**Robot vacuum and mop for homes with mixed floors**

**Who and why**
- Households with hard floors, rugs and pets want one machine that vacuums and mops unattended.
- We sell online under our own brand. It travels by parcel, and a jam or leak in the first month comes back to us.

**What it must do**
- Clean a strip at least 160 mm wide.
- Reach 90 mm in under furniture that stands 100 mm off the floor.
- Cross door sills of 20 mm and drive at 0.35 m/s.
- Never wet a carpet with pile up to 8 mm.
- Carry 0.4 litre of clean water and 0.5 litre of waste.
- Run 1.5 hours at 60 W from 14.4 V. The air path works at 5 kPa suction.
- Find its way without markers, with maps kept in the home.
- Let the owner clear hair and empty it without tools.

**Limits**
- At most 440 long, 300 wide and 220 mm high, soft parts included; 5.5 kg dry.
- Our dock has the charger and two upright sprung prongs, 110 mm apart and 76.5 mm in from the tail. They meet undersides 25 to 40 mm above the floor. Parking error is 15 mm each way.
- Survive 0.8 m drops in its carton.
- IEC 60335-2-2 for the appliance, IEC 62133 for the battery.

**Making and price**
- 30,000 a year. Retail price 1,200 dollars; parts and assembly at most 480.
- The maker moulds and assembles household appliances. Its largest press closes with 350 tonnes, and assembly is by hand with ordinary screwdrivers.

---

**A sill and a low sofa pull in opposite directions**

Cleaning under 100 mm suggests a low robot, but its wheels could be about 90 mm across at most. On a 20 mm sill such a wheel needs a grip of tan(acos(25/45)) = 1.5, which rubber doesn't give. A 154 mm wheel needs tan(acos(57/77)) = 0.9, within reach of a soft tyre whose lugs hook the edge. So the body is tall, and a low cleaning head reaches out in front.

This also settles where the rollers go. Between the wheels, the drives and their motors fill the width. Ahead of them, a brush of 181 mm and a mop of 186 mm fit in a head 236 wide.

Full, the robot weighs 49 N plus 11 N of water and waste. With 30 N on each wheel, the sill takes 30 × 0.077 × sin 42° = 1.55 N m per wheel.

**Wheels that need no springs**

Two wheels and a caster always stand on the floor, so suspension is left out. Each 37 mm gear motor gives 0.18 N m. Through 16:64 teeth at 90% that is 0.65 N m, and 2.3 N m at the current limit, enough for the sill. At 50 rpm the robot does π × 0.154 × 50/60 = 0.40 m/s. The 8 mm axle runs in two sealed 608 bearings. The caster's dome is a cone up to 22 mm above the floor, so it can slide up the sill.

**Carrying a head that must stay level**

A single arm would pitch the head as it rises. Two links of 66 mm, one above the other, keep it level. The head weighs about 0.9 kg, an estimate, so lifting takes 8.8 × 0.066 = 0.58 N m. A gear motor in the wheel motors' 37 mm frame, through 16:74 teeth, gives 0.35 × 4.625 × 0.9 = 1.46 N m.

The toothed sector lifts the upper link by a peg in a slot. Lowered, the head lies on the floor by its own weight and follows it through about 12 mm. A rigid drive would press it down or hold it off. At the top, the sole is 38 mm up and clears the sill.

**One actuator chooses between brush and mop**

Separate lifts for brush and mop would take two drives where one can do, and the 480 dollars must also pay for a computer and cameras. Here the head rocks on two small rollers between them. A bought linear actuator slides the lower links' pivot, 36 mm below the upper one:

- 3° nose down: the fins press about 0.9 mm and the mop is 2 mm clear.
- 5° nose up: the mop presses about 0.8 mm and the fins are nearly 3 mm clear.
- 11° nose down, for carpet: the mop hangs 47 sin 11° + 8 − 7.5 cos 11° = 9.6 mm above the fins' lowest line. Seven pin fits with 0.1 mm of play each way can take 0.7/36 = 1.1° off, which leaves 8.7 mm.

The head's weight, some 58 mm ahead of its pins, loads the lower links with 8.8 × 58/36 = 14 N. The actuator gives 50 N and locks itself.

**Air and dirty water share a bag**

A dirty-water tank would be one more thing to rinse. A 0.6 litre filter bag with absorbent takes both dust and water. An oval TPU bellows carries the air across the moving joint, with a clear section of 42.7 × 16.7 mm, equal to a 29 mm bore. When the robot mops, a flap shuts the brush's duct, and all suction goes to two ports in the mop's acetal wringer. Dirty water rises in a 6.35 mm stainless tube, narrow so that the air is fast enough to lift it.

The clean tank measures about 59 × 117 × 72 mm inside, roughly 0.42 litre after finger wells, rounded corners and draft. Battery, blower and tank all sit behind the axle to balance the head.

**Hair, and the owner's hands**

The brush turns at 1,500 rpm through a 16:48 belt, with 0.022 × 3 × 0.9 = 0.06 N m. Its driven end sits on a ball-ended hexagon. The other end pulls down out of a clip, and the roll slides off. Mop and wringer leave through a snap-in door in the head's left end. The belts are behind screwed end caps and are no job for the owner.

**Seeing without a turret**

A scanning turret adds some 35 mm to a body of 198 mm and breaks the height limit. Five camera modules fit in the crown and an on-board computer under its front strip, and maps can stay on the robot.

**Materials and tools for 30,000 a year**

At this volume moulds pay for nearly every housing. The shell covers 264 × 235 mm; at 0.35 t/cm² it needs about 220 t, so one piece fits the press. Visible housings are PC-ABS. The chassis and links are PA6-GF30 for stiffness, the large gears are acetal, and tyres are TPU moulded over nylon hubs. Walls are mostly 2 to 2.4 mm with 0.6° of draft.

Gear cases, hubs, covers and lower links are the same on both sides, so each needs one tool. Link pins are headed from stainless wire, wheel axles are turned, and pinions are sintered. Motors, bearings, belts, pump, blower, battery and computer are bought.

**Leads through a moving neck**

The harness and the 4 mm water hose pass on either side of the bellows, near the link pivots, with slack. The 8 mm drain hose makes one wide bow over the plate that joins the lower links. The riser's mouth is turned 15° sideways for that bow. The deck's leads hang in loops, so it lifts out while still plugged in.

**Building by hand, opening again**

Wheel modules go into the shell, then the finished crown on top and the chassis from below. The head is pinned on without its hood, so harness and hoses can be joined in the open. Hood and deck follow, then battery, bottom cover, wheels, mop, tank and bag. Six M3 screws in metal inserts open the bottom cover for a new battery. The charging plates press on spring contacts, so no lead holds the cover back.

**Check against the brief**

- Strip: met, 181 mm brush and 186 mm mop.
- Under furniture: missed, because the rollers don't reach as far in as the head. The head is 79 mm high when level and at most 88 if it rides on the fins at carpet tilt; it reaches about 106 mm in. The brush itself touches the floor some 75 mm in, and the mop only 30. For the brush the head must stand 15 mm further out, and 399 + 15 = 414 mm fits the length limit, but longer links, bellows and leads, the lift's torque and the balance with the head raised must be worked out for it; the mop would need 60 mm, and 399 + 60 = 459 mm breaks it. Is mopping 45 mm in enough for the buyer?
- Sill: torque and clearance suffice; grip and the caster's slide are to be tested.
- Speed: met, 0.40 m/s.
- Carpet: not shown. With the pins' play, 8.7 mm leaves 0.7 mm over an 8 mm pile if the fins reach its base, and less if they bend; closer pin holes or more tilt must widen the gap, and drips are to be tested.
- Water: met, about 0.42 litre filled to the brim.
- Waste: open. The bag holds 0.6 litre, but only about 0.3 below the standpipe's mouth. A test must show that it still draws air and water at 0.5 litre, or the pipes must reach higher. One full tank uses most of the bag.
- Run time: met when new, 14.4 × 6.7/60 = 1.6 h, with little reserve for ageing: a pack that has lost 7% misses it. Must an aged pack still give 1.5 h? Then it needs larger cells.
- Suction of 5 kPa: to be tested.
- Navigation and local maps: to be tested.
- Clearing and emptying without tools: missed. Brushes, mop, tank and bag come out by hand, but the sole rollers only with a screwdriver, and the caster's wheel only with a punch. The sole bar that holds the rollers must snap into the head instead, and the wheel's pin into its dome. Spring arms that fingers can release have to be worked out for both, and how they hold at steps has to be tested.
- Size: met. Hard parts are 382 × 239 × 198 mm; the side brush sweeps to 399 long and 259 wide.
- Mass: open. An estimate of 5.0 kg leaves 0.5 kg; the first robot must be weighed.
- Dock: met. Plates of 44 × 36 mm, 32 mm above the floor, allow 22 and 18 mm of error.
- Carton drops and both standards: to be tested.
- No jam or leak in the first month: unproven until a robot has run that long with hair, grit and water.
- Press: met, about 220 of 350 t.
- Volume and hand assembly: open. Head duct, manifold, lid and tank are welded and inserts pressed in hot; the maker must confirm that equipment, and the hours have to be worked out. Screws are driven by hand. The ten countersunk ones in deck and bottom cover have cross recesses, because hex sockets would need a 2 mm bit beside the ordinary screwdrivers.
- Cost: not costed; quotes must be added up against the 480 dollars. Shared motor frames and tools, brushed drives and the single tilt actuator serve it.

Trade-offs remain. The mop leaves a strip of 25 to 29 mm along walls. The one-armed side brush turns at 200 rpm, so the controller slows the robot to about 0.2 m/s along edges to miss little. Driving the head into a low step at full torque pushes with 2 × 2.34/0.077 = 61 N, some 56 mm below the upper pins. That can put 61 × 56/36 = 95 N on the 50 N actuator; its screw must hold that. Its supplier has to confirm this, or the wheels' torque must be limited while the head is down. A finger fits in the slot over the neck, where the limited lift motor presses with (2.08 − 0.58)/0.0575 = 26 N. The controller therefore lets the head down as soon as the lift stalls on its way up; before release, the squeeze must be measured with a finger-sized gauge. The controller also brings the tilt back before a high lift, because the head's back would otherwise meet the tyres. The head invites lifting by hand; ribs spread that load into the chassis, but it is untested. Before release, the full robot's 60 N, with a margin for jerks, must hang from the head in a test, and whatever yields must be strengthened. The model still has the narrow gap over carpet, the head's shorter reach, the screwed sole bar and the caster pin that needs a punch.

design.py (build123d, millimetres) builds the pieces and their assembly, and ends with product, the parts list, where each made piece names the folder of its shop programs. Its other words: bodies: what moves as one, the first standing still; joins: how the copies of a body hold; joints: a tree, each at 0 in the pose drawn; stops: copies that meet at the end of a range; loops: pins that close a linkage; couples: gears, screws, belts and cables; followers: pushed along until they touch; rolls: how it runs on the floor; cables: drawn only; order: each copy with the way it comes from, and how far; show: about six seconds of the product at work; along: threaded on before the wire is fixed; bends: pressed aside as the other moves; carries: the load of its use; yearly: how many are made in a year; spec: the ratings, loads, sizes and flows of such a product; drives: what moves each axis; tools: tool points with their payload. Part 1 of 4:

FILE: design.py
import functools
import math

from build123d import *


# x runs from the wheel axle to the tail, y to the robot's right, z up from the floor.
SIDES = (1, -1)
WALL, SKIN, DRAFT = 2.4, 2.2, 0.6
SHUT_OFF = 3.5  # lean of the edges of windows where cavity and core meet
PILOT, CLEAR, BOSS = 2.3, 3.2, 6.6  # for tapping screws 2.9
SMALL_PILOT, SMALL_CLEAR = 1.8, 2.5  # for tapping screws 2.2
ROOT = SKIN / 2  # radius in the corners where moulded walls meet
PRESS = 0.09  # interference of a moulded hub on its shaft

# Body
FRONT, REAR, HALF, CORNER = -65.5, 198.5, 117.5, 48
BOTTOM, KNEE, SEAM, TOP = 32, 74, 169, 196
SWEEP_FRONT, SWEEP_SIDE, SWEEP_REAR = 18, 16, 34
ARCH_R, ARCH_Y = 80, 95
NECK_GAP, NECK_GAP_TOP = 53.5, 107.5
HATCH = (-34, 162, 76, 10)  # front, rear, half width, corner of the opening in the floor
FLOOR, BASE = BOTTOM + WALL, BOTTOM + 2 * WALL
VENTS, VENT_PITCH, VENT_Z = 21, 6, (125, 158)
COWL_X, COWL = 178.5, (-88, -9, 121, 171.5, 8)  # leads the blower's air to nine of the vents; the others air the boards
SIDE_SEAM = -16
CROWN_SCREWS = [(x, s * 107.5) for x in (-15, 55) for s in SIDES]
CROWN_SEAT = 180
CHASSIS_SCREWS = [(x, s * y) for x, y in ((-27, 65), (72, 69), (146, 69)) for s in SIDES]
COVER_SCREWS = [(x, s * y) for x, y in ((22, 66), (86, 68.5), (153, 36)) for s in SIDES]
COVER_HOLE, COVER_SINK = 3.6, 0.4  # ISO 273 coarse for M3; the heads lie this far under the face

# Crown
CEILING = TOP - WALL
RECESS, BEVEL = (-11, 186, 103, 36), 7  # its front slopes out by BEVEL, to let a fingertip under the lid
CAMERA_Y, CAMERA_Z, CAMERA_SEAT, LENS = 49, 182, 4.4, 12
TOP_CAMERA, BUTTON, TOP_LAMP = (-40.5, 82), (-40.5, -80), (-22, -100)
BUTTON_D, TOP_LAMP_D = 22, 18
DISPLAY = (-56.5, -23.5, 40.5, 5)
LAMP_SLOT = (58, 11, 181)  # length, height, level
MICROPHONES = [(x, s * 111) for x in (31, 103) for s in SIDES]
CARRIER = (-61, -7, 90, 12)
CARRIER_Z, CARRIER_SCREWS = 170, [(x, s * 68) for x in (-52, -26) for s in SIDES]
COMPUTER, CARD, STANDOFF = (-37, -22), (45, 69.6, 1.2), 3.5  # a 260-pin SO-DIMM card
SOCKET_PEGS = [(COMPUTER[0] + CARD[0] / 2 + 0.5, COMPUTER[1] + s * 34.4) for s in SIDES]
CARD_SCREWS = [(3 - CARD[0] / 2, s * 31.8) for s in SIDES]  # about the card's middle
STANDOFFS = [(COMPUTER[0] + x, COMPUTER[1] + y) for x, y in CARD_SCREWS]
BOARD = 1.6

# Deck, bag, tank and blower
DECK_Z = 189.5
DECK_UNDER = DECK_Z - SKIN
DECK_SCREWS = [(x, s * y) for x, y in ((135, 98.5), (176, 28)) for s in SIDES]
DECK_SEAM = (88, 172.3, 93.5, 28)
BAG_WELL = [(DECK_Z, 0, 95), (172, 0.3, 93.5), (163, 0.5, 87.5), (119, 1.3, 86.5)]  # level, lean of the ends, half width
BAG_WELL_X, BAG_WELL_R, BAG_FLOOR = (-2, 92), 26, 119
TANK_WELL, TANK_FLOOR, TANK_RIM = (99.5, 164, -32, 90, 24), 113, 187
TANK_GRIPS, TANK_VENT = [(121, 145, 39.5, 70.5, 6), (121, 145, -11.5, 21, 6)], (151, 30)
TANK_OUTLET, FILLER, VALVE_SEAT, SPIKE = (132, 67), 26, 2.5, 6
SUMP_Z, PLUG_FLANGE, PLUG_TAB = 104.5, 1.6, 32  # the valve hangs below the tank's floor, which drains dry over the sensor
TANK_KEY, KEY_TOP = sum(TANK_WELL[:2]) / 2, 180  # a rib at the left end keeps the tank from going in turned round
NIPPLE, NIPPLE_BORE, NIPPLE_END = 3.4, 1.6, SUMP_Z - 11  # for silicone hose 2.5 x 4
TOWERS, TOWER_TOP = [(152, s * 18) for s in SIDES], 101
BLOWER, BLOWER_X, BLOWER_D, BLOWER_L, MUFFLER_EAR = (-66, 152), 101, 45, 50, 30.5
LID_SENSOR, LEVEL_SENSOR, WELL_SENSOR = (125, -89), (128, 10), (70, -50)
CATCHES, CATCH_D, MAGNET_D = [(99, s * 90) for s in SIDES], 10, 6  # two pairs of magnets hold the lid, and a small one trips its sensor
COLLAR_Z, COLLAR_HALF = 121.8, 37
BAG_WELDS = [(49, 66), (70, 58), (48, 22), (66, 14), (49, -36), (63, -20)]

# Lid, about its hinge
HINGE_X, HINGE_Z, LID_OPEN = 191, 190.5, 104
LID = (-197, -8, 100, 33)
LID_UNDER, LID_SEAM, LID_TOP, KNUCKLE = 0.5, 2.3, 7.5, 19
TAB_END, TAB_TIP, MAGNET_SEAT = -13, -90, 2
SADDLE_SCREW, SADDLE_Z, SADDLE_FOOT = 29, 179.4, 175

# Wheels, about the axle
WHEEL_R, RIM_R, TYRE_Y, LUGS, GROOVE = 77, 71, (97, 118.3), 42, (3, 3.6)
COVER_Y, HUB_WEB = 119.5, 107
PRONGS = [(s * 44, t * 26) for s in SIDES for t in SIDES]
MODULE, PINION_TEETH, WHEEL_TEETH, SECTOR_TEETH, BACKLASH = 1, 16, 64, 74, 0.15
WHEEL_CENTRES = MODULE * (PINION_TEETH + WHEEL_TEETH) / 2
CASE_Y, CASE_RIM, CASE_SEAT, CASE_R = 76, 88.9, 92, 35.8
CASE_SCREWS, CASE_PEGS = [(-37.6, 0), (30, -29.6), (45, 24.6)], [(-26, 27), (52, -22.3)]
GEAR_SHAFT, MOTOR_OFFSET, MOTOR_SCREWS = (6, 5.5), 7, [(x, s * 13.4) for x in (-0.75, 14.75) for s in SIDES]
MOTOR_GRIP = 2.7  # wall under the gear motors' screws, which go 3.3 into threads 4 deep
PINION_BORE = [size + 0.06 for size in GEAR_SHAFT]  # the flat drives, retaining compound holds it in place
AXLE_SEAT = 21.98  # N7 for a 608 bearing
AXLE = dict(d=8, collar=10, start=70.5, seats=(78, 89), end=HUB_WEB - 0.3, flat=97, tapped=12)

# Chassis and caster
BATTERY = (70, 137, 38, 1.2)
BATTERY_TOP = 75.3
POWER = (68, 140, 62, 4)
POWER_Z, POWER_SCREWS = 85, [(x, s * 33) for x in (75, 132) for s in SIDES]
PUMP, PUMP_D = (102, 53, BASE + 11.5), 19
SPEAKER = (50, -28)
PLATE_AT, PLATE = (122, 55), (44, 36, 6, 0.38)  # charging plates: length, width, corner, thickness
CASTER_X, CASTER_TRAIL, CASTER_R, DOME_R = 150, 9, 13, 28

# Lift: neck cover and lower links are a parallelogram, until the tilt actuator shifts the lower pivot
PIVOT_X, UPPER_Z, LOWER_Z, LINK_RUN, LINK_RISE = -8, 80, 44, 66, 4
LUG_X = PIVOT_X - LINK_RUN
LINK = math.hypot(LINK_RUN, LINK_RISE)
LINK_ANGLE = math.degrees(math.atan2(LINK_RISE, LINK_RUN))
HEAD_DROP = 25  # from the sole rollers to the floor
LIFT_RANGE, FLOAT = (-29, 11.4), 11  # the sector lifts the neck by a peg in a slot, so the head lies on the floor by its weight and floats 12 mm
TILT_RANGE = (-4, 7)  # 5 degrees nose up to mop, after the pins' play; 11 nose down to hold the mop 9 mm over a carpet
ACTUATOR, ACTUATOR_SCREWS, ACTUATOR_SEAT = (6, 42, 10.5), [(24, s * 14.5) for s in SIDES], LOWER_Z + 1
NECK_HALF, NECK_TOP, LINK_INNER, CHEEK_Y, CHEEK_RIBS_Z = 50, 95.5, 45, (41.3, 44.5), 88
PIN_D, PIN_HOLE, PIN_HEAD_Y, LINK_GRIP, STEM_GRIP = 5, 5.2, NECK_HALF + 0.3, 9.7, 17.05
SECTOR_Y, SECTOR_HUB = (NECK_HALF + 0.2, NECK_HALF + 3.2), 8.6
SECTOR_GRIP, SHAFT_GRIP = LINK_GRIP + SECTOR_Y[1] - NECK_HALF, 2 * PIN_HEAD_Y
LIFT_AIM, LIFT_CENTRES = 125, MODULE * (PINION_TEETH + SECTOR_TEETH) / 2
PEG_R, PEG_AIM, PEG_D, PEG_L = 28, 176, 5, 6  # the sector's peg
HOME_R, HOME_Y = 26, CHEEK_Y[1] + 0.4  # the sector's magnet over the pivot, which the chassis' cheek keeps in its pocket
HOME_SENSOR = (-3, UPPER_Z + HOME_R)  # faces the magnet at the top of the lift
DUCT_Z, DUCT_W, DUCT_H, STANDPIPE_X, STANDPIPE_TOP = 78, 49, 23, 16.5, 156
RISER, RISER_D, RISER_WALL, RISER_Z, RISER_BEND = (38, 0), 6.35, 0.5, 57, 13  # a quarter-inch tube takes the mop's dirty water up into the bag
RISER_LEG, RISER_AIM = 23, 165  # its mouth points a little to the right, so the drain hose lies in one wide bow
BELLOWS_X, CUFF, BEAD = (-81, 4), 9, 0.8  # each cuff is stretched over a bead and bonded all round
FOLDS, FOLD_ROOT, FOLD_CREST, FOLD_WALL, FOLD_R = 14, -3.2, 4.9, 0.75, 0.3  # where the flanks meet, across the duct's outline
ELBOW_SCREWS = [(19, s * 30) for s in SIDES]
HANGERS = [(sum(BELLOWS_X) / 2, s * 29.7) for s in SIDES]  # pegs that keep the bellows from sagging between the links

# Head
HEAD_FRONT, HEAD_REAR, HEAD_BOTTOM, HEAD_TOP, HEAD_HALF = -183, -81, 29, 104, 118
HEAD_EDGE, HEAD_END_EDGE, HEAD_SEAM, HOOD_SEAM, MOUTH = 20, 10, 103, -99.5, 46
PLATE_Y, ROOF = 98, 66.5
BRUSH_D, MOP_D, MOP_SEAM, FINS, FIN_TWIST = 48, 32, 2, 5, 130
BRUSH, MOP = (-153, 49.5), (-106, 42)  # the head rocks on the sole rollers between them, and presses one or the other on the floor
SIDE_BRUSH_Z, BRISTLES, DROOP = 27.7, (12, 32), 1.4
SIDE_LEAN, SIDE_HUB_Z = 3, 32  # the side brush's axis stands upright when the head is tipped to vacuum
BRUSH_MOTOR, MOP_MOTOR, SIDE_BRUSH = (-124, 86.35), (-124, 85.4), (-168, 107.5)
BELT_PITCH, BRUSH_PULLEY, MOTOR_PULLEY, MOP_PULLEY, BELT_Y = 2, 48, 16, 20, (105, 111)
PULLEY_HUB = 103  # against the spindle's outer bearing
TUBE_D, TUBE_WALL, TUBE_Y, SLEEVE_Y = 22, 1.8, (-90.8, 92.5), (-90.8, 95)
SPINDLE = dict(d=5, start=84.5, end=111.5, flat=6, over_flat=4.3)
HOOD_SCREWS, HOOD_SEAT = [(-103.5, s * 60) for s in SIDES], 90
EARS, EAR_Y = [(-160, 84), (-94, 75)], 91  # x and level of the end plates' ears
CAP_SCREWS = [(-168, 88), (-94, 88)]
BACK_SCREWS, NECK_HOLES = [(s * 33, 69.6) for s in SIDES], [(s * 34.5, 84) for s in SIDES]
VISOR_END = -76.5
SOLE_SCREWS, SOLE_TOP = [(-126, s * y) for y in (30, 86) for s in SIDES], 35
SOLE_ROLLER, SOLE_ROLLER_D = (-126, 57), 7.4
HEAD_BOARD = (-168, -141, 31, 83, 3)
HEAD_BOARD_Z, HEAD_BOARD_SCREWS = 83, [(-153, 35.5), (-153, 78.5)]
MANIFOLD, OUTLETS, OUTLET_PITCH, WATER_INLET = (-121, -111, 90, 3), 8, 23, (-116, -34)
WRINGER_BACK = -86.6  # the mop presses it on the frame, which shuts its gallery
WRINGER = [(WRINGER_BACK, 47), (-93, 48.3), (-93, 48.8), (-90.4, 49.8, 0.6), (-91.4, 52.5), (-94.5, 56.3), (-97, 58), (-97, 59.3), (WRINGER_BACK, 59.5)]
WRINGER_PORT, DRAIN, DRAIN_END = 45, (0, 55), -75  # the drain is a nipple behind the wringer's gallery
FLAP, FLAP_HUB, FLAP_L, FLAP_HALF, FLAP_SHUT = (-98, 91), 6.4, 23.6, 24.6, -91  # shuts the brush's duct, so that all suction goes to the wringer
FLAP_MOTOR_Y = 27.6


def polar(centre, radius, degrees):
    return centre[0] + radius * math.cos(math.radians(degrees)), centre[1] + radius * math.sin(math.radians(degrees))


LIFT_PINION = polar((PIVOT_X, UPPER_Z), LIFT_CENTRES, LIFT_AIM)
LIFT_MOTOR = polar(LIFT_PINION, MOTOR_OFFSET, LIFT_AIM)
RISER_MOUTH, RISER_WAY = (*polar(RISER, RISER_LEG, RISER_AIM), RISER_Z), (*polar((0, 0), -1, RISER_AIM), 0)


def lean(height, degrees=DRAFT):
    return height * math.tan(math.radians(degrees))


# ---------------------------------------------------------------- sketches and drafted features

def rect(u0, u1, v0, v1, r=0, grow=0):
    width, height = abs(u1 - u0) + 2 * grow, abs(v1 - v0) + 2 * grow
    with BuildSketch() as sketch:
        with Locations(((u0 + u1) / 2, (v0 + v1) / 2)):
            if r and r + grow > 0:
                RectangleRounded(width, height, r + grow)
            else:
                Rectangle(width, height)
    return sketch.sketch


def centred(u0, u1, half, r=0, grow=0):
    return rect(u0, u1, -half, half, r, grow)


def discs(centres, d):
    with BuildSketch() as sketch:
        with Locations(*centres):
            Circle(d / 2)
    return sketch.sketch


def disc(centre, d):
    return discs([centre], d)


def oval(centre, length, width, angle=0):
    with BuildSketch() as sketch:
        with Locations(centre):
            SlotOverall(length, width, rotation=angle)
    return sketch.sketch


def poly(*corners):
    """A polygon; a third number rounds that corner."""
    if sum(a[0] * b[1] - b[0] * a[1] for a, b in zip(corners, corners[1:] + corners[:1])) < 0:
        corners = corners[::-1]
    with BuildSketch() as sketch:
        Polygon(*[c[:2] for c in corners], align=None)
        for corner in corners:
            if len(corner) > 2:
                fillet(sketch.vertices().sort_by_distance(corner[:2])[0], corner[2])
    return sketch.sketch


def hull(*circles):
    """The taut outline round circles (u, v, radius), given anticlockwise."""
    ways = []
    for a, b in zip(circles, circles[1:] + circles[:1]):
        ways.append(math.degrees(math.atan2(b[1] - a[1], b[0] - a[0]) - math.acos((a[2] - b[2]) / math.dist(a[:2], b[:2]))))
    with BuildSketch() as sketch:
        with BuildLine():
            for k, circle in enumerate(circles):
                following, turn = circles[(k + 1) % len(circles)], (ways[k] - ways[k - 1]) % 360
                ThreePointArc(*[polar(circle, circle[2], ways[k - 1] + turn * f) for f in (0, 0.5, 1)])
                Line(polar(circle, circle[2], ways[k]), polar(following, following[2], ways[k]))
        make_face()
    return sketch.sketch


def dee(d, over_flat):
    """A round with one flat, toward +v."""
    with BuildSketch() as sketch:
        Circle(d / 2)
        with Locations((0, over_flat)):
            Rectangle(d, d, mode=Mode.SUBTRACT)
    return sketch.sketch


def double_dee(d, across_flats):
    return disc((0, 0), d) & centred(-d, d, across_flats / 2)


def hexagon(across_flats):
    with BuildSketch() as sketch:
        RegularPolygon(across_flats / 2, 6, major_radius=False)
    return sketch.sketch


def involute(teeth, first=0.0, count=None):
    """Spur teeth of 20 degrees, the first at that angle; with count, a sector closed over its centre."""
    pitch = MODULE * teeth / 2
    base, tip, root = pitch * math.cos(math.radians(20)), pitch + MODULE, pitch - 1.25 * MODULE
    rolled = lambda r: math.tan(math.acos(min(base / r, 1))) - math.acos(min(base / r, 1))
    half = lambda r: math.degrees((math.pi * MODULE - BACKLASH) / 4 / pitch + rolled(pitch) - rolled(r))
    foot, step = max(base, root), 360 / teeth
    at = lambda r, middle, side: polar((0, 0), r, middle + side * half(r))
    edges = []
    for k in range(count or teeth):
        middle = first + k * step
        for side in SIDES:
            edges.append(Edge.make_three_point_arc(*[at(r, middle, side) for r in (foot, (foot + tip) / 2, tip)]))
            if foot > root:
                edges.append(Edge.make_line(at(root, middle, side), at(foot, middle, side)))
        edges.append(Edge.make_line(at(tip, middle, -1), at(tip, middle, 1)))
        if k + 1 != count:
            edges.append(Edge.make_line(at(root, middle, 1), at(root, middle + step, -1)))
    if count:
        edges += [Edge.make_line(at(root, middle, 1), (0, 0)), Edge.make_line((0, 0), at(root, first, -1))]
    return Face(Wire(edges))


def plane(axis, at):
    """Sketches across x are in (y, z), across y in (x, z), across z in (x, y)."""
    return {"x": Plane.YZ.offset(at), "y": Plane.XZ.offset(-at), "z": Plane.XY.offset(at)}[axis]


def prisms(axis, sketches, start, end, taper=0):
    """Sketches extruded along an axis from start to end, narrowing by the draft angle."""
    way = Vector(*[(end - start) * (axis == a) for a in "xyz"])
    solids = []
    for sketch in sketches if isinstance(sketches, list) else [sketches]:
        for face in sketch.faces():
            face = face.moved(plane(axis, start).location)
            solid = Solid.extrude(face, way)
            if taper:
                walls = [f for f in solid.faces() if abs(f.normal_at().dot(way.normalized())) < 0.5]
                solid = solid.draft(walls, Plane(face.center(), z_dir=way), taper)
            solids.append(solid)
    return solids


def pad(axis, sketches, start, end, taper=DRAFT):
    add(prisms(axis, sketches, start, end, taper))


def pocket(axis, sketches, mouth, floor, taper=DRAFT):
    add(prisms(axis, sketches, mouth, floor, taper), mode=Mode.SUBTRACT)


def bore(axis, centres, d, mouth, floor):
    pocket(axis, discs(centres, d), mouth, floor, 0)


def pilot(axis, centres, mouth, floor, d=PILOT):
    """Cored holes for tapping screws."""
    pocket(axis, discs(centres, d), mouth, floor)


def ridged(axis, sketch, half):
    """A section that is drafted both ways from a parting line in its middle."""
    for side in SIDES:
        pad(axis, sketch, 0, side * half)


def trim(axis, sketch, start, end):
    add(prisms(axis, sketch, start, end), mode=Mode.INTERSECT)


def blend(axis, sections, ruled=True):
    """A loft through (level, sketch) pairs."""
    return Solid.make_loft([s.face().outer_wire().moved(plane(axis, at).location) for at, s in sections], ruled)


def feet(part, axis, level):
    """The edges along which walls and bosses stand on the flat at a level."""
    flats = part.faces().filter_by(plane(axis, level)).filter_by(lambda flat: abs(plane(axis, level).to_local_coords(flat.center()).Z) < 0.01)
    return [edge for flat in flats for wire in flat.inner_wires() for edge in wire.edges()]


def edges_at(part, points):
    return [part.edges().sort_by_distance(point)[0] for point in points]


def cup(axis, sketch, rim, top, edge, taper=DRAFT):
    """A drafted block whose far edge is rounded."""
    with BuildPart() as block:
        pad(axis, sketch, rim, top, taper)
        groups = block.edges().group_by({"x": Axis.X, "y": Axis.Y, "z": Axis.Z}[axis])
        fillet(groups[-1 if top > rim else 0], edge)
    return block.part


def turned(axis, *profile, centre=(0, 0), mode=Mode.ADD):
    """A profile of (radius, level) revolved about a line along the axis."""
    base = plane(axis, 0)
    origin, way = base.from_local_coords(centre), Vector(*[axis == a for a in "xyz"])
    section = poly(*profile).face().moved(Plane(origin, x_dir=base.x_dir, z_dir=base.x_dir.cross(way)).location)
    revolve(section, Axis(origin, way), mode=mode)


def cone(axis, centres, mouth, floor, d_mouth, d_floor):
    """A countersink or lead-in."""
    add([blend(axis, [(mouth, disc(c, d_mouth)), (floor, disc(c, d_floor))]) for c in centres], mode=Mode.SUBTRACT)


def bearing_seat(axis, centre, d, mouth, floor, taper=0):
    pocket(axis, disc(centre, d + lean(abs(floor - mouth), taper)), mouth, floor, taper)
    cone(axis, [centre], mouth, mouth + math.copysign(0.4, floor - mouth), d + 0.8, d)


# ---------------------------------------------------------------- body

def plan(inset=0):
    return centred(FRONT, REAR, HALF, CORNER, -inset)


@functools.cache
def tub(inset, top):
    """The body's outer form, or one that lies an inset inside it: drafted sides that sweep into the bottom."""
    drawn = lambda z: inset + lean(SEAM - z)
    sections = []
    for angle in (10, 20, 30, 40, 50, 60, 70, 80, 89):
        swept, risen = 1 - math.sin(math.radians(angle)), 1 - math.cos(math.radians(angle))
        z = BOTTOM + inset + (KNEE - BOTTOM - inset) * risen * (angle > 10)
        front, side, rear = [drawn(z) + (sweep - inset) * swept for sweep in (SWEEP_FRONT, SWEEP_SIDE, SWEEP_REAR)]
        sections.append((z, centred(FRONT + front, REAR - rear, HALF - side, CORNER - drawn(z) - 18 * swept)))
    with BuildPart() as form:
        add(blend("z", sections, ruled=False))
        add(blend("z", [sections[-1], (top, plan(drawn(top)))]))
    return form.part


@functools.cache
def arches(grow=0):
    """The room for both wheels."""
    r = ARCH_R + grow
    with BuildPart() as room:
        pad("y", hull((0, WHEEL_R, r), (0, 0, r + lean(WHEEL_R))), 80, 130, 0)
        split(bisect_by=Plane((0, ARCH_Y - grow, WHEEL_R), z_dir=(0, 1, -lean(1))))
        fillet(room.faces().sort_by(Axis.Y)[0].edges(), ROOT + grow)
        mirror(about=Plane.XZ)
    return room.part


def shell_room():
    with BuildPart() as room:
        add(tub(WALL, SEAM + 5))
        fillet(room.edges().group_by(Axis.Z)[0], WALL)
        add(arches(WALL), mode=Mode.SUBTRACT)
        fillet(room.edges(Select.NEW), ROOT)
    return room.part


def neck_gap():
    foot = NECK_GAP + lean(NECK_GAP_TOP - 20)
    return poly((-foot, 20), (foot, 20), (NECK_GAP, NECK_GAP_TOP, 10), (-NECK_GAP, NECK_GAP_TOP, 10))


def neck_way():
    return prisms("x", neck_gap(), FRONT, HATCH[0] + 10, DRAFT)[0]


def vent_slots():
    slots = [oval(((k - (VENTS - 1) / 2) * VENT_PITCH, sum(VENT_Z) / 2), VENT_Z[1] - VENT_Z[0], 2.8, 90) for k in range(VENTS)]
    return prisms("x", slots, REAR + 1, REAR - 4, 2)


def case_screws(side):
    return [(x, WHEEL_R + side * z) for x, z in CASE_SCREWS]


def make_shell():
    with BuildPart() as shell:
        add(tub(0, SEAM))
        pad("z", plan(1.3), SEAM, SEAM + 3, 0)  # tongue for the crown
        add(shell_room(), mode=Mode.SUBTRACT)
        pad("z", discs(CROWN_SCREWS, 11), 125, CROWN_SEAT)
        fillet(shell.edges(Select.NEW), 0.8)
        for side in SIDES:  # seats of the wheel modules
            for x, z in case_screws(side):
                seat = lambda level: rect(x - 4, x + 4, side * CASE_SEAT, side * 94, 0, lean(z - level))
                add(blend("z", [(level, seat(level)) for level in (BOTTOM, z + 4)]) & tub(WALL / 2, SEAM))
        add(arches(), mode=Mode.SUBTRACT)
        pocket("z", discs(CROWN_SCREWS, 7.4), 120, CROWN_SEAT - WALL)
        bore("z", CROWN_SCREWS, CLEAR, CROWN_SEAT - WALL, CROWN_SEAT)
        # hatch with a ledge and six bosses for the chassis
        pad("z", centred(*HATCH, WALL), BOTTOM + 1.5, BASE + WALL)
        fillet(feet(shell, "z", FLOOR), ROOT)
        pocket("z", centred(*HATCH, 0.1), BOTTOM - 1, BASE)
        pocket("z", centred(*HATCH, -3), BASE, BASE + 4, 0)
        pad("z", [oval((x - 2.4, y), 12.8, 8) if x < 0 else oval((x, y + math.copysign(2.4, y)), 12.8, 8, 90) for x, y in CHASSIS_SCREWS], BASE, BASE + WALL, 0)
        pad("z", discs(CHASSIS_SCREWS, BOSS), BASE + WALL, BASE + 9)
        pilot("z", CHASSIS_SCREWS, BASE, BASE + 9)
        add(neck_way(), mode=Mode.SUBTRACT)
        for side in SIDES:
            bore("y", [(0, WHEEL_R)], 27.3, side * 100, side * 90)
            bore("y", case_screws(side), CLEAR, side * 100, side * 90)
        add(vent_slots(), mode=Mode.SUBTRACT)
        pocket("z", [rect(SIDE_SEAM - 0.4, SIDE_SEAM + 0.4, s * (HALF - 0.5), s * (HALF + 1)) for s in SIDES], 152, SEAM)
    return shell.part


def make_cowl():
    """Bonded to the rear wall round the vents.."""
    with BuildPart() as cowl:
        add(cup("x", rect(*COWL), REAR, COWL_X, 3, 1))
        add(cup("x", rect(*COWL, -1.8), REAR, COWL_X + 1.8, 1.2, 1), mode=Mode.SUBTRACT)
        bore("x", [BLOWER], FOAM_BORE, COWL_X, COWL_X + 1.8)
        add(tub(WALL, SEAM + 5), mode=Mode.INTERSECT)
    return cowl.part


def lamp_slot(grow=0):
    return oval((0, LAMP_SLOT[2]), LAMP_SLOT[0] + 2 * grow, LAMP_SLOT[1] + 2 * grow)


CAMERAS = [(s * CAMERA_Y, CAMERA_Z) for s in SIDES]
FACES = [(FRONT, 1), (REAR, -1)]  # the crown's end faces and the way in
SADDLE_SCREWS = [(HINGE_X, s * SADDLE_SCREW) for s in SIDES]


def gooseneck_way():
    half, foot, front = KNUCKLE + 4.6, 180, 178
    spread = lean(CEILING - foot, SHUT_OFF)
    section = poly((-half - spread, foot), (half + spread, foot), (half, CEILING, 1.5), (-half, CEILING, 1.5))
    return prisms("x", section, front, 189.5)[0].split(Plane((front, 0, foot), z_dir=(1, 0, -lean(1, SHUT_OFF))))


def recess(grow, bevel=0):
    return centred(RECESS[0] - bevel, *RECESS[1:], grow)


def make_crown():
    with BuildPart() as crown:
        add(cup("z", plan(), SEAM, TOP, 2.2))
        add(cup("z", plan(WALL), SEAM, CEILING, ROOT), mode=Mode.SUBTRACT)
        pocket("z", plan(1.2), SEAM, SEAM + 3, 0)
        # recess for deck and lid
        add(blend("z", [(CEILING, recess(SKIN, BEVEL - 1)), (DECK_Z - 1, recess(SKIN - 0.06)), (DECK_UNDER - SKIN, recess(SKIN - 0.1))]))
        fillet(feet(crown, "z", CEILING), ROOT)
        add(blend("z", [(TOP, recess(1.2, BEVEL + 0.3)), (TOP - 1.2, recess(0.1, BEVEL)), (DECK_Z, recess(0.03)), (DECK_UNDER, recess(0))]), mode=Mode.SUBTRACT)
        pocket("z", centred(*RECESS, -4.5), DECK_UNDER, DECK_UNDER - 3, 0)
        pad("z", [oval((x + 3, y), 13, 7) for x, y in DECK_SCREWS if x > 170], DECK_UNDER, DECK_UNDER - SKIN, 0)
        pad("z", discs(DECK_SCREWS, BOSS), DECK_UNDER, DECK_UNDER - 9.5)
        pilot("z", DECK_SCREWS, DECK_UNDER, DECK_UNDER - 10, 2.55)
        # way for the gooseneck and keepers of its pins
        add(gooseneck_way(), mode=Mode.SUBTRACT)
        pad("z", [rect(HINGE_X - 1.3, HINGE_X + 1.3, s * (KNUCKLE + 0.6), s * (KNUCKLE + 3.8)) for s in SIDES], CEILING, HINGE_Z + 1.6, 0)
        for screws, seat in ((CROWN_SCREWS, CROWN_SEAT), (CARRIER_SCREWS, CARRIER_Z), (SADDLE_SCREWS, SADDLE_Z)):
            pad("z", discs(screws, BOSS), CEILING, seat)
            pilot("z", screws, seat, CEILING)
        # cameras, lamps, display, button and microphones
        for face, way in FACES:
            pad("z", [rect(face + way * 1.5, face + way * (CAMERA_SEAT + lean(CEILING - z)), y - 8, y + 8) for y, z in CAMERAS], CEILING, CAMERA_Z - 8.5)
            bore("x", CAMERAS, LENS + 0.1, face - way, face + way * 5)
            cone("x", CAMERAS, face, face + way * 2.6, 19, LENS + 0.1)
        pocket("x", lamp_slot(0.1), FRONT - 1, FRONT + 1.2, 0)
        pocket("x", lamp_slot(-2), FRONT, FRONT + 3, 0)
        turned("z", (0, CEILING), (13.5, CEILING), (8.5, CEILING - 3.6), (0, CEILING - 3.6), centre=TOP_CAMERA)
        cone("z", [TOP_CAMERA], TOP, TOP - 4, 27, LENS + 0.1)
        bore("z", [TOP_CAMERA], LENS + 0.1, TOP, TOP - 7)
        pocket("z", centred(*DISPLAY, 0.1), TOP, TOP - 1, 0)
        pocket("z", centred(*DISPLAY, -3), TOP, CEILING, 0)
        for centre, d in ((BUTTON, BUTTON_D), (TOP_LAMP, TOP_LAMP_D)):
            bore("z", [centre], d + 0.2, TOP, TOP - 1)
            bore("z", [centre], d - 5.9, TOP, CEILING)
        bore("z", MICROPHONES, 2.6, TOP, CEILING)
        bore("z", MICROPHONES, 6.4, CEILING - ROOT, CEILING)  # their seats
    return crown.part


def bag_well(grow=0):
    """The inside of the bag well, which narrows to pass the wheel arches."""
    sections = [(z, centred(BAG_WELL_X[0] + end, BAG_WELL_X[1] - end, half, BAG_WELL_R - end, grow)) for z, end, half in BAG_WELL]
    sections[-1] = (BAG_FLOOR - grow, sections[-1][1])
    with BuildPart() as well:
        add(blend("z", sections))
        fillet(well.edges().group_by(Axis.Z)[0], 3 + grow)
    return well.part


def standpipe(grow=0):
    return oval((STANDPIPE_X, 0), DUCT_W + 2 * grow, DUCT_H + 2 * grow, 90)


MUFFLER_SCREWS = [(BLOWER[0], BLOWER[1] + s * MUFFLER_EAR) for s in SIDES]


def blower_port():
    """A round port that ends in a grille in the well's wall."""
    port = prisms("x", disc(BLOWER, 26.4), BLOWER_X, 82, DRAFT)[0]
    bars = prisms("x", [rect(BLOWER[0] - 15, BLOWER[0] + 15, BLOWER[1] + 5.3 * k - 0.8, BLOWER[1] + 5.3 * k + 0.8) for k in (-1.5, -0.5, 0.5, 1.5)], 80, 96, DRAFT)
    return port - [bar & bag_well(SKIN) for bar in bars]


def sump(grow=0):
    """Room for the tank's neck, and for the tab of its plug."""
    return oval((TANK_OUTLET[0], TANK_OUTLET[1] - 9), 52 + 2 * grow, 34 + 2 * grow, 90)


def tank_key(grow=0):
    return rect(TANK_KEY - 2, TANK_KEY + 2, TANK_WELL[2] - 6, TANK_WELL[2] + 5.5, 1.2, grow)


def ribbed(room, ribs, foot, top):
    """A well's room, less upright ribs whose roots are rounded."""
    with BuildPart() as rest:
        add(room)
        pocket("z", ribs, foot - 1, top)
        fillet(rest.edges(Select.NEW), ROOT)
    return rest.part


def make_deck():
    with BuildPart() as deck:
        add(bag_well(SKIN))
        pad("x", disc(BLOWER, 31), 84, BLOWER_X)
        fillet(deck.edges(Select.NEW), ROOT)
        pad("z", centred(*RECESS, -0.3), DECK_UNDER, DECK_Z, 0)
        pocket("z", centred(HINGE_X - 11, HINGE_X, KNUCKLE + 0.6), DECK_Z, DECK_UNDER, 0)
        add(cup("z", rect(*TANK_WELL, SKIN), DECK_UNDER, TANK_FLOOR - SKIN, 3 + SKIN, 1))
        fillet(feet(deck, "z", DECK_UNDER), ROOT)
        pad("x", discs(MUFFLER_SCREWS, BOSS + 0.4), 84, BLOWER_X)
        pad("y", poly((80, DECK_UNDER), (80, DECK_UNDER - 1), (175, DECK_UNDER)), BLOWER[0] - 17, BLOWER[0] + 17, 0)  # draft over the blower's port
        rails = [rect(-6, 2.8, s * (COLLAR_HALF + 0.3), s * (COLLAR_HALF + 3.3)) for s in SIDES]  # guide the bag's collar
        add(ribbed(bag_well(), rails, BAG_FLOOR, 184), mode=Mode.SUBTRACT)
        add(blower_port(), mode=Mode.SUBTRACT)
        pilot("x", MUFFLER_SCREWS, BLOWER_X, BLOWER_X - 7.7)
        pad("z", well_mouth(DECK_Z, 4.2)[1] - well_mouth(DECK_Z, 2.4)[1], DECK_Z, HINGE_Z + LID_UNDER, 0)  # rim on which the lid shuts
        seam = lambda grow: centred(0, *DECK_SEAM[1:], grow)
        pocket("z", (seam(0.25) - seam(-0.25)) & centred(DECK_SEAM[0], REAR, HALF), DECK_Z, DECK_Z - 0.3, 0)
        bore("z", CATCHES, CATCH_D + 0.2, DECK_UNDER, DECK_UNDER + 1)
        pocket("z", standpipe(0.4 - lean(BAG_FLOOR - SKIN - DUCT_Z)), BAG_FLOOR - SKIN, BAG_FLOOR)
        bore("z", [RISER], RISER_D + 1, BAG_FLOOR - SKIN, BAG_FLOOR)
        add(cup("z", sump(SKIN), TANK_FLOOR, SUMP_Z - SKIN, 1 + SKIN, 1))
        fillet(deck.edges(Select.NEW), ROOT)
        add(ribbed(cup("z", rect(*TANK_WELL), DECK_Z, TANK_FLOOR, 3, 1), tank_key(), TANK_FLOOR, KEY_TOP), mode=Mode.SUBTRACT)
        add(blend("z", [(DECK_Z, rect(*TANK_WELL, 1)), (DECK_Z - 1.2, rect(*TANK_WELL, -0.2))]), mode=Mode.SUBTRACT)
        add(cup("z", sump(), TANK_FLOOR, SUMP_Z, 1, 1), mode=Mode.SUBTRACT)
        # slotted spike that lifts the tank's valve, and the hose's nipple under it
        (x, y), top, end = TANK_OUTLET, SUMP_Z + SPIKE, NIPPLE_END
        turned("z", (0, top), (2.1, top), (2.6, SUMP_Z - 1), (NIPPLE / 2 + 0.2, SUMP_Z - SKIN), (NIPPLE / 2, end), (0, end), centre=TANK_OUTLET)
        bore("z", [TANK_OUTLET], NIPPLE_BORE, top, end)
        pocket("z", rect(x - 3, x + 3, y - 0.5, y + 0.5), top, top - 2.5, 0)
        pad("z", discs(TOWERS, BOSS), TANK_FLOOR - SKIN, TOWER_TOP)
        pilot("z", TOWERS, TOWER_TOP, TANK_FLOOR - SKIN)
        bore("z", DECK_SCREWS, CLEAR, DECK_Z, DECK_UNDER)
        cone("z", DECK_SCREWS, DECK_Z, DECK_Z - 1.5, 6.2, CLEAR)
    return deck.part


def well_mouth(z, grow):
    """The bag well's outline at a level near its rim."""
    (top, _, wide), (low, end, narrow) = BAG_WELL[:2]
    down = max(0, top - z) / (top - low)
    return z, centred(BAG_WELL_X[0] + end * down, BAG_WELL_X[1] - end * down, wide + (narrow - wide) * down, BAG_WELL_R - end * down, grow)


SEAL_KNEE, SEAL_EDGE, SEAL_TIP = DECK_Z - 0.1, DECK_Z + 1.3, HINGE_Z + LID_UNDER + 0.5


def make_well_seal():
    """A skirt in the well's mouth, and a thin lip that the lid lays over with 4 N; it leans outward, so suction presses it on the lid."""
    foot = DECK_Z - 4
    with BuildPart() as seal:
        add(blend("z", [well_mouth(foot, 0), well_mouth(SEAL_KNEE - 1, 0), well_mouth(SEAL_KNEE, -1.2), well_mouth(SEAL_EDGE, 1.4), well_mouth(SEAL_TIP, 1.1)]))
        add(blend("z", [well_mouth(foot, -1), well_mouth(SEAL_KNEE + 0.3, -2.5), well_mouth(SEAL_TIP, 0.8)]), mode=Mode.SUBTRACT)
    return seal.part


def make_pipe_seal():
    """Stretched over standpipe and riser, it shuts the gaps in the well's floor and seats the bag's collar.."""
    with BuildPart() as seal:
        pad("z", standpipe(2) + oval((RISER[0] - 7, 0), 26, 12), BAG_FLOOR, COLLAR_Z, 0)
        pocket("z", [standpipe(-0.4 - lean(BAG_FLOOR - DUCT_Z)), disc(RISER, RISER_D - 0.5)], BAG_FLOOR, COLLAR_Z, 0)
    return seal.part


def make_lid():
    with BuildPart() as lid:
        add(cup("z", centred(*LID), LID_SEAM, LID_TOP, 3, 1))
        add(cup("z", centred(*LID, -2), LID_SEAM, LID_TOP - 2, 1, 1), mode=Mode.SUBTRACT)
        pocket("z", centred(LID[1] - 5, LID[1] + 1, KNUCKLE + 0.1), LID_SEAM, LID_UNDER + 2.9, 0)
    return lid.part


LINER_MAGNET, *LINER_CATCHES = [(x - HINGE_X, y) for x, y in (LID_SENSOR, *CATCHES)]


def make_lid_liner():
    """The lid's whole underside, so that no seam crosses the well's seal."""
    magnets = [(LINER_CATCHES, CATCH_D), ([LINER_MAGNET], MAGNET_D)]
    socket = centred(TAB_TIP - 0.5, 0, KNUCKLE + 0.3)
    with BuildPart() as liner:
        add(cup("z", centred(*LID), LID_SEAM, LID_UNDER, 1.7, 1))
        pocket("z", centred(TAB_END - 0.1, LID[1] + 1, KNUCKLE + 0.1), LID_UNDER, LID_SEAM, 0)
        pad("z", centred(*LID, -2.2) - centred(*LID, -4.5) - socket, LID_SEAM, LID_SEAM + 1, 0)  # locates the lid
        ribs = [centred(*LID, -3.2) - centred(*LID, -4.5) - socket]  # welded to the lid
        ribs += [centred(x - 0.65, x + 0.65, 78) - socket for x in (-160, -125, TAB_TIP - 1.2, -50)]
        ribs += [rect(LID[0] + 4, LID[1] - 4, s * (KNUCKLE + 0.4), s * (KNUCKLE + 1.8)) for s in SIDES]
        pad("z", ribs + [discs(places, d + 2.6) for places, d in magnets], LID_SEAM, LID_TOP - 2)
        for places, d in magnets:
            bore("z", places, d + 0.2, LID_TOP - 2, MAGNET_SEAT)
    return liner.part


def make_gooseneck():
    """Drawn shut: a tab in the lid, a curl under the rim, and an arm to the pins. Open, the arm bears under the rim and the heel on it, over the rear wall."""
    outer, inner, arm = 10.3, 7.1, 180 + LID_OPEN
    turn, rim = Rot(0, 0, LID_OPEN), TOP - HINGE_Z
    with BuildSketch() as section:
        Circle(outer)
        Circle(inner, mode=Mode.SUBTRACT)
        add(poly((0, 0), (0, LID_UNDER), (-20, LID_UNDER), (-20, -20), polar((0, 0), 20, arm - 8)), mode=Mode.INTERSECT)
        add(rect(-outer, 0, -0.1, CEILING - HINGE_Z).moved(turn) & disc((0, 0), 2 * outer))
        add(poly((4.5, rim), (5.6, rim), (5.6, rim + 1), (4.6, rim + 2.6), (1.6, rim + 2.6)).moved(turn))
        Circle(2.8)
        add(poly((-9.5, 0), (-7.5, 0), (LID[1], LID_UNDER + 2.8), (-10.2, LID_UNDER + 2.8), (-10.3, 4.4), (-11.4, LID_TOP - 2), (TAB_TIP, LID_TOP - 2), (TAB_TIP, LID_SEAM + 0.05), (TAB_END, LID_SEAM + 0.05), (TAB_END, LID_UNDER), (-9.5, LID_UNDER)))
    with BuildPart() as neck:
        ridged("y", section.sketch, KNUCKLE)
        for side in SIDES:
            bore("y", [(0, 0)], 2.97, side * KNUCKLE, side * (KNUCKLE - 6))
    return neck.part


def make_hinge_saddle():
    with BuildPart() as saddle:
        pad("z", centred(HINGE_X - 3, HINGE_X + 4.3, SADDLE_SCREW + 4.5, 2), SADDLE_FOOT, SADDLE_Z)
        pad("z", [rect(HINGE_X - 2.9, HINGE_X + 4.2, s * (KNUCKLE + 0.3), s * (KNUCKLE + 4.5)) for s in SIDES], SADDLE_Z, CEILING - 1)
        pocket("y", oval((HINGE_X, HINGE_Z + 3), 9.2, 3.2, 90), -SADDLE_SCREW, SADDLE_SCREW, 0)
        bore("z", SADDLE_SCREWS, CLEAR, SADDLE_Z, SADDLE_FOOT)
    return saddle.part

def make_tank():
    foot = SUMP_Z + PLUG_FLANGE
    with BuildPart() as tank:
        add(cup("z", rect(*TANK_WELL, -0.7), TANK_RIM, TANK_FLOOR, 4, 1))
        add(cup("z", rect(*TANK_WELL, -2.7), TANK_RIM, TANK_FLOOR + 2, 2, 1) - prisms("z", tank_key(3), TANK_FLOOR - 1, KEY_TOP + 3, DRAFT), mode=Mode.SUBTRACT)
        pocket("z", tank_key(1), TANK_FLOOR - 1, KEY_TOP + 1)
        pad("z", disc(TANK_OUTLET, FILLER + 4.2), TANK_FLOOR, foot)  # filler neck
        fillet(feet(tank, "z", TANK_FLOOR), 1)
        pocket("z", disc(TANK_OUTLET, FILLER + 0.06), foot, TANK_FLOOR + 2)
    return tank.part


def make_tank_top():
    top = DECK_Z + 0.3
    with BuildPart() as lid:
        add(cup("z", rect(*TANK_WELL, -0.7), TANK_RIM, top, 1.2))
        for grip in TANK_GRIPS:
            add(cup("z", rect(*grip, 1.8), TANK_RIM, top - 20, 3.8, 2))
        pad("z", disc(TANK_VENT, 14), TANK_RIM, TANK_RIM - 24)  # baffle round the vent
        fillet(feet(lid, "z", TANK_RIM), 0.9)
        add(cup("z", disc(TANK_VENT, 10.4 + 2 * lean(24)), TANK_RIM - 24, TANK_RIM, 0.7), mode=Mode.SUBTRACT)
        for grip in TANK_GRIPS:
            add(cup("z", rect(*grip), top, top - 18, 2, 2), mode=Mode.SUBTRACT)
        pad("z", rect(*TANK_WELL, -2.8) - rect(*TANK_WELL, -4.3), TANK_RIM, TANK_RIM - 2.5, 1)
        pocket("z", disc(TANK_VENT, 15) - disc(TANK_VENT, 12.4), top, top - 0.5, 0)
        bore("z", [TANK_VENT], 1.2, top, TANK_RIM)
    return lid.part


def make_tank_plug():
    """Shuts the filler neck, carries the valve and seals on the deck's spike."""
    r = FILLER / 2
    with BuildPart() as plug:
        turned("z", (2.1, 0.9), (2.7, 0.1), (r + 2, 0.1), (r + 2, PLUG_FLANGE), (r + 0.04, PLUG_FLANGE), (r + 0.04, 3.6), (r + 0.25, 4.2), (r + 0.25, 4.8), (r + 0.04, 5.4),
               (r + 0.04, 6.4), (r - 0.4, 7), (r - 2, 7), (r - 2.2, 2), (6.8, 2), (6.6, 7), (4.8, 7), (4.8, VALVE_SEAT), (2.1, VALVE_SEAT))
        pad("z", rect(-7, 7, -PLUG_TAB, -5, 5), 0.1, PLUG_FLANGE, 0)
        pad("z", oval((0, 3 - PLUG_TAB), 9, 2), PLUG_FLANGE, PLUG_FLANGE + 1.2, 0)  # grip
    return plug.part


def elbow_bore():
    return prisms("x", oval((0, DUCT_Z), DUCT_W - 3.2, DUCT_H - 3.2), BELLOWS_X[1] - CUFF, STANDPIPE_X, DRAFT)[0]


def make_elbow():
    """From the bellows up through the bag well's floor, as a standpipe.."""
    start, top = BELLOWS_X[1] - CUFF, STANDPIPE_TOP
    with BuildPart() as elbow:
        pad("x", oval((0, DUCT_Z), DUCT_W, DUCT_H), start, STANDPIPE_X, 0)
        pad("x", oval((0, DUCT_Z), DUCT_W + 4, DUCT_H + 4), BELLOWS_X[1], BELLOWS_X[1] + 2, 0)
        pad("x", oval((0, DUCT_Z), DUCT_W + 2 * BEAD, DUCT_H + 2 * BEAD), start + 0.6, start + 2.1, 0)
        pad("z", standpipe(), DUCT_Z, top)
        pad("z", oval((ELBOW_SCREWS[0][0], 0), 2 * ELBOW_SCREWS[0][1] + 8, 8, 90), DUCT_Z, DUCT_Z + WALL, 0)
        bore("z", ELBOW_SCREWS, CLEAR, DUCT_Z, DUCT_Z + WALL)
        for r, mode in ((DUCT_H / 2 + 0.4, Mode.ADD), (DUCT_H / 2 - 2.9, Mode.SUBTRACT)):
            knuckle = oval((0, 0), DUCT_W - DUCT_H + 2 * r, 2 * r, 90) & rect(0, 30, -30, 30)
            revolve(knuckle.moved(Pos(STANDPIPE_X, 0, DUCT_Z)), Axis((STANDPIPE_X, 0, DUCT_Z), (0, 1, 0)), mode=mode)
        pad("z", [disc(RISER, RISER_D + 4), centred(STANDPIPE_X + 10, RISER[0], 1.1)], DUCT_Z, DUCT_Z + 14)  # holds the riser
        pocket("z", disc(RISER, RISER_D + 0.4), DUCT_Z, DUCT_Z + 14)
        add(elbow_bore(), mode=Mode.SUBTRACT)
        pocket("z", standpipe(-1.85), top, DUCT_Z)
    return elbow.part


def make_riser():
    """A bent tube, narrow so that the air runs fast enough to lift water.."""
    with BuildPart() as riser:
        with BuildLine():
            FilletPolyline(RISER_MOUTH, (*RISER, RISER_Z), (*RISER, STANDPIPE_TOP), radius=RISER_BEND)
        with BuildSketch(Plane(RISER_MOUTH, z_dir=RISER_WAY)):
            add(disc((0, 0), RISER_D) - disc((0, 0), RISER_D - 2 * RISER_WALL))
        sweep()
    return riser.part


def collar_holes():
    return prisms("z", [standpipe(0.25 - lean(COLLAR_Z - DUCT_Z)), disc(RISER, RISER_D + 1)], COLLAR_Z, 124.5, DRAFT)


def make_bag_collar():
    with BuildPart() as collar:
        ridged("y", poly((0.6, COLLAR_Z), (45, COLLAR_Z), (45, 124), (2.8, 124), (2.8, 178), (8.4, 183), (36, 187.6), (35.7, 189.8), (7.4, 185.1), (0.6, 179)), COLLAR_HALF)
        pocket("z", [poly((31, s * COLLAR_HALF), (36, s * (COLLAR_HALF - 5)), (40, s * (COLLAR_HALF - 5)), (40, s * 40), (31, s * 40)) - disc((31, s * (COLLAR_HALF - 5)), 10) for s in SIDES], 192, 180, 0)
        add(collar_holes(), mode=Mode.SUBTRACT)
    return collar.part


def make_bag():
    """A filter bag of nonwoven, puffed up as it stands in the well. Each pipe ends in a sleeve whose flat lips the air parts; they fall shut when it stops."""
    rows = [(124, [(3, -70), (50, -78), (68, -62), (84, -20), (84, 74), (30, 80), (3, 70)]),
            (160, [(3.2, -62), (46, -81), (67, -63), (85, -21), (85, 77), (28, 83), (3.2, 58)]),
            (179, [(9, -52), (44, -79), (66, -62), (84, -20), (86, 82), (27, 84), (9, 42)]),
            (185, [(27, -46), (46, -72), (62, -58), (80, -19), (85, 81), (32, 82), (27, 40)]),
            (189, [(42, -40), (49, -55), (58, -48), (73, -16), (82, 77), (45, 76), (42, 36)])]
    inner = lambda corners: [(44 + (x - 44) * 0.965, y * 0.975) for x, y in corners]
    with BuildPart() as bag:
        add(blend("z", [(z, poly(*[(*c, 4) for c in corners])) for z, corners in rows]))
        add(blend("z", [(z + (1.2 if z < 130 else -1.2), poly(*[(*c, 3) for c in inner(corners)])) for z, corners in rows]), mode=Mode.SUBTRACT)
        pocket("z", discs(BAG_WELDS, 6), 189, 188.4, 0)
        # the sleeves
        dust = lambda grow: [(124.6, standpipe(grow)), (STANDPIPE_TOP + 2, standpipe(grow)), (176, oval((28, 0), 58 + 2 * grow, 1.5 + 2 * grow, 90))]
        water = lambda grow: [(z, oval(RISER, RISER_D + 1.5 + 2 * grow, RISER_D + 0.5 + 2 * grow, 90)) for z in (124.6, STANDPIPE_TOP + 2)] + [(172, oval((46, 0), 11 + 2 * grow, 1 + 2 * grow, 90))]
        for sleeve in (dust, water):
            add(blend("z", sleeve(1)) - blend("z", sleeve(0)))
        pocket("z", [standpipe(-0.95), disc(RISER, RISER_D - 0.4)], 123, 126, 0)  # its mouths grip the pipes
    return bag.part


def make_blower_mount():
    with BuildPart() as mount:
        turned("x", (13, 0), (24.9, 0), (24.9, 12), (BLOWER_D / 2 - 0.5, 12), (BLOWER_D / 2 - 0.5, 3), (13, 3))
    return mount.part


MOUNT_FLANGE = 2.5  # as squeezed, from 3
MUFFLER_STEP, FOAM_BORE = BLOWER_X + BLOWER_L + 2 * MOUNT_FLANGE, 26


def lead_slot():
    """Passes the blower's lead between its mounts, outside the air's way."""
    return prisms("x", rect(BLOWER[0] - 30, BLOWER[0] - 20, BLOWER[1] - 4, BLOWER[1] + 4), BLOWER_X, BLOWER_X + MOUNT_FLANGE + BLOWER_L / 2 + 4, SHUT_OFF)[0]


def make_muffler():
    end = MUFFLER_STEP + 15
    with BuildPart() as muffler:
        pad("x", disc(BLOWER, 53.8), BLOWER_X, MUFFLER_STEP + 2)
        add(cup("x", disc(BLOWER, 46), MUFFLER_STEP + 2, end, 3.5))  # its round edge slides down over the cowl's foam
        pad("x", oval(BLOWER, 2 * MUFFLER_EAR + 7, 9, 90), BLOWER_X, BLOWER_X + WALL, 0)
        pocket("x", disc(BLOWER, 49.8), BLOWER_X, MUFFLER_STEP)
        add(cup("x", disc(BLOWER, 42), MUFFLER_STEP, end - 2, 1.5), mode=Mode.SUBTRACT)
        bore("x", [BLOWER], FOAM_BORE, end, end - 2)
        add(lead_slot(), mode=Mode.SUBTRACT)
        bore("x", MUFFLER_SCREWS, CLEAR, BLOWER_X, BLOWER_X + WALL)
    return muffler.part


def make_muffler_foam():
    with BuildPart() as foam:  # one lines the outlet, one seals it to the cowl
        pad("z", disc((0, 0), 42) - disc((0, 0), FOAM_BORE), 0, 10, 0)
    return foam.part


# ---------------------------------------------------------------- chassis

def lift_motor_screws():
    return [polar(polar(LIFT_PINION, along, LIFT_AIM), across, LIFT_AIM + 90) for along, across in MOTOR_SCREWS]


def floor_plate(notch):
    """The outline that chassis and bottom cover share: the hatch less the room for the links, whose eyes reach back to notch."""
    return centred(*HATCH, -0.3) - centred(-50, -12, NECK_GAP, 3) - [rect(-20, notch, s * CHEEK_Y[1], s * NECK_GAP) for s in SIDES]


BODY_PIVOTS = [(PIVOT_X, UPPER_Z), (PIVOT_X, LOWER_Z)]
HEAD_PIVOTS = [(LUG_X, z + LINK_RISE) for _, z in BODY_PIVOTS]
PLATE_TABS = [(PLATE_AT[0] + 12, s * PLATE_AT[1]) for s in SIDES]
CONTACT_L = 9  # spring contacts bear on the plates' backs, so the bottom cover comes off without a lead
SPEAKER_HOLES = [polar(SPEAKER, 6, 60 * k) for k in range(6)] + [SPEAKER]
BATTERY_PLUG = (100, -47.5, 47)  # its outer end
PLUG_WINDOW = (BATTERY_PLUG[0] - 13, BATTERY_PLUG[0] + 13, -62, 3 - BATTERY[2])  # for two fingers, once the bottom cover is off


def plug_window():
    return prisms("z", rect(*PLUG_WINDOW, 2), FLOOR, BATTERY_PLUG[2] + 6, SHUT_OFF)[0]


def tilt_slot():
    return oval((PIVOT_X + sum(TILT_RANGE) / 2, LOWER_Z), TILT_RANGE[1] - TILT_RANGE[0] + PIN_D, PIN_HOLE)


def make_chassis():
    """Carries links, lift motor, tilt actuator, battery, power board, pump and speaker.."""
    front, sill, foot = -17.2, 103.9, 56
    motor_plate = lambda inset: disc(LIFT_MOTOR, 42.6 - 2 * inset) & rect(-70, 0, sill + inset, 150)
    with BuildPart() as chassis:
        pad("z", [floor_plate(0)] + [rect(front, -11, s * (CHEEK_Y[0] - 1), s * CHEEK_Y[1]) for s in SIDES], FLOOR, BASE, 0)
        pocket("z", centred(CASTER_X - 8.5, 170, 8.5), FLOOR, BASE, 0)
        add(cup("z", centred(*BATTERY, 3.2), BASE, BATTERY_TOP + SKIN, ROOT + SKIN))
        pad("z", discs(ELBOW_SCREWS, 9), BASE, DUCT_Z)
        pad("z", discs(TOWERS, 12.4), BASE, TOWER_TOP)
        pad("z", rect(PUMP[0] - 10, PUMP[0] + 10, PUMP[1] + 11.4, PUMP[1] + 13.6), BASE, BASE + 20)
        fillet(feet(chassis, "z", BASE), ROOT)
        low = poly((front, BASE), (14, BASE), (13.7, foot), (6.7, foot), (-1.5, 86, 5), (-13.6, 86, 5))
        high = poly((front, BASE), (14, BASE), (13.7, foot), (10.9, foot), (7, 113), (-5, 115), (-20.5, 133), (-40, 122), (-34, sill), (-24, 100.6), (front, 88))
        pad("y", low, -CHEEK_Y[1], -CHEEK_Y[0], 0)
        pad("y", high + motor_plate(0), CHEEK_Y[1], CHEEK_Y[0], 0)
        # a flange and ribs stiffen the lift motor's cheek, and a wall keeps fingers from the pinion
        flange = poly((9.3, BASE - 1), (12, BASE - 1), (7, 112), (4.3, 112))
        pad("y", poly((8.2, 90), (6.8, 112.8), (-5.1, 114.8), (-17, 128.6), (-19, 126.9), (-6.4, 112.4), (4.3, 110.6), (5.6, 90)), CHEEK_Y[0], CHEEK_Y[0] - 12)
        pad("y", poly((6, 90), (6, 92.6), (-22.5, 105.6), (-23.6, 103.2)), CHEEK_Y[0], CHEEK_Y[0] - 12)
        fillet(edges_at(chassis, [(x, CHEEK_Y[0], z) for x, z in ((-8, 99), (5, 102), (-1, 111.5), (-13, 120))]), 1)
        pad("y", (motor_plate(0.1) - disc(BODY_PIVOTS[0], 78.6)) & rect(-70, -33, 90, 150), CHEEK_Y[1], NECK_GAP - 0.1)
        add(cup("y", motor_plate(1.7), NECK_GAP, CHEEK_Y[1], 0.8), mode=Mode.SUBTRACT)
        for side, height, x in ((1, CHEEK_RIBS_Z, 9.5), (-1, 85, 4.2)):  # draft on the cheeks' inner faces, and a gusset
            wedge = poly((side * CHEEK_Y[0], BASE), (side * (CHEEK_Y[0] - lean(height - BASE)), BASE), (side * CHEEK_Y[0], height))
            add(prisms("x", wedge, -20, 20)[0] & prisms("y", high if side > 0 else low, -50, 50)[0])
            add(blend("z", [(BASE, rect(x - 1.2, x + 1.2, side * 26, side * 42)), (60, rect(x - 0.9, x + 0.9, side * 39, side * 42))]))
            # ribs carry the cheek's foot out to the rim and on to the battery box, for a robot that is lifted by its head
            tall = [(side * 56, 112), (side * 40, 112)] if side > 0 else [(side * 40, foot - 1)]
            reach = poly((side * 40, FLOOR), (side * 72, FLOOR), (side * 72, BASE + 4), (side * 56, foot - 1), *tall)
            add(prisms("y", flange, side * (CHEEK_Y[1] - 1), side * 72, DRAFT)[0] & prisms("x", reach, 0, 20)[0])
            ribs = rect(13, BATTERY[0] - 2, side * (CHEEK_Y[1] - 2.3), side * (CHEEK_Y[1] - 0.1)) + rect(BATTERY[0] - 3, BATTERY[0] - 0.8, side * 39, side * 63)
            add(prisms("z", ribs, BASE, foot, DRAFT)[0] & prisms("y", poly((13, BASE), (80, BASE), (80, BASE + 5), (50, BASE + 5), (13, foot - 1)), -80, 80)[0])
        on_floor = chassis.edges().filter_by(GeomType.LINE).filter_by_position(Axis.Z, BASE - 0.01, BASE + 0.01)
        on_floor = on_floor.filter_by(lambda edge: edge.length > 9 and 30 < abs(edge.center().Y) < 60)
        on_cheeks = edges_at(chassis, [(8.5, s * CHEEK_Y[1], 48) for s in SIDES] + [(x, y, 48) for x, y in ((8.5, CHEEK_Y[0] - 0.4), (3, 0.4 - CHEEK_Y[0]))])
        fillet([*on_cheeks, *on_floor.filter_by_position(Axis.X, -5, 11), *on_floor.filter_by_position(Axis.X, 20, BATTERY[0])], 1)  # the ribs' roots
        pocket("y", [disc(BODY_PIVOTS[0], PIN_HOLE), tilt_slot()], -50, 50, 0)
        pad("z", discs(ACTUATOR_SCREWS, BOSS), BASE, ACTUATOR_SEAT)
        pilot("z", ACTUATOR_SCREWS, ACTUATOR_SEAT, BASE)
        bore("y", [LIFT_PINION], 12.3, 40, 50)
        bore("y", lift_motor_screws(), 3.4, 40, 50)
        bore("y", lift_motor_screws(), 6.2, NECK_GAP, CHEEK_Y[0] + MOTOR_GRIP)
        add(cup("z", centred(*BATTERY, 1), FLOOR, BATTERY_TOP, ROOT), mode=Mode.SUBTRACT)
        add(plug_window(), mode=Mode.SUBTRACT)
        pocket("z", discs(ELBOW_SCREWS, 5.2), FLOOR, DUCT_Z - 11)
        pilot("z", ELBOW_SCREWS, DUCT_Z, DUCT_Z - 9)
        pad("z", discs(POWER_SCREWS, BOSS), BATTERY_TOP + SKIN, POWER_Z)
        pilot("z", POWER_SCREWS, POWER_Z, BATTERY_TOP)
        pocket("z", discs(TOWERS, 8), FLOOR, TOWER_TOP - WALL)
        bore("z", TOWERS, CLEAR, TOWER_TOP, TOWER_TOP - WALL)
        pad("z", disc(SPEAKER, 31.4), BASE, BASE + 3, 0)
        bore("z", [SPEAKER], 28.2, BASE + 3, BASE)
        bore("z", SPEAKER_HOLES, 3, FLOOR, BASE)
        pad("z", discs(PLATE_TABS, 8), BASE, BASE + 4)
        bore("z", PLATE_TABS, 3.92, FLOOR, BASE + 4)
        bore("z", CHASSIS_SCREWS, CLEAR, FLOOR, BASE)
        pad("z", discs(COVER_SCREWS, 8), BASE, FLOOR + 7)
        bore("z", COVER_SCREWS, 4, FLOOR, FLOOR + 7)
    return chassis.part
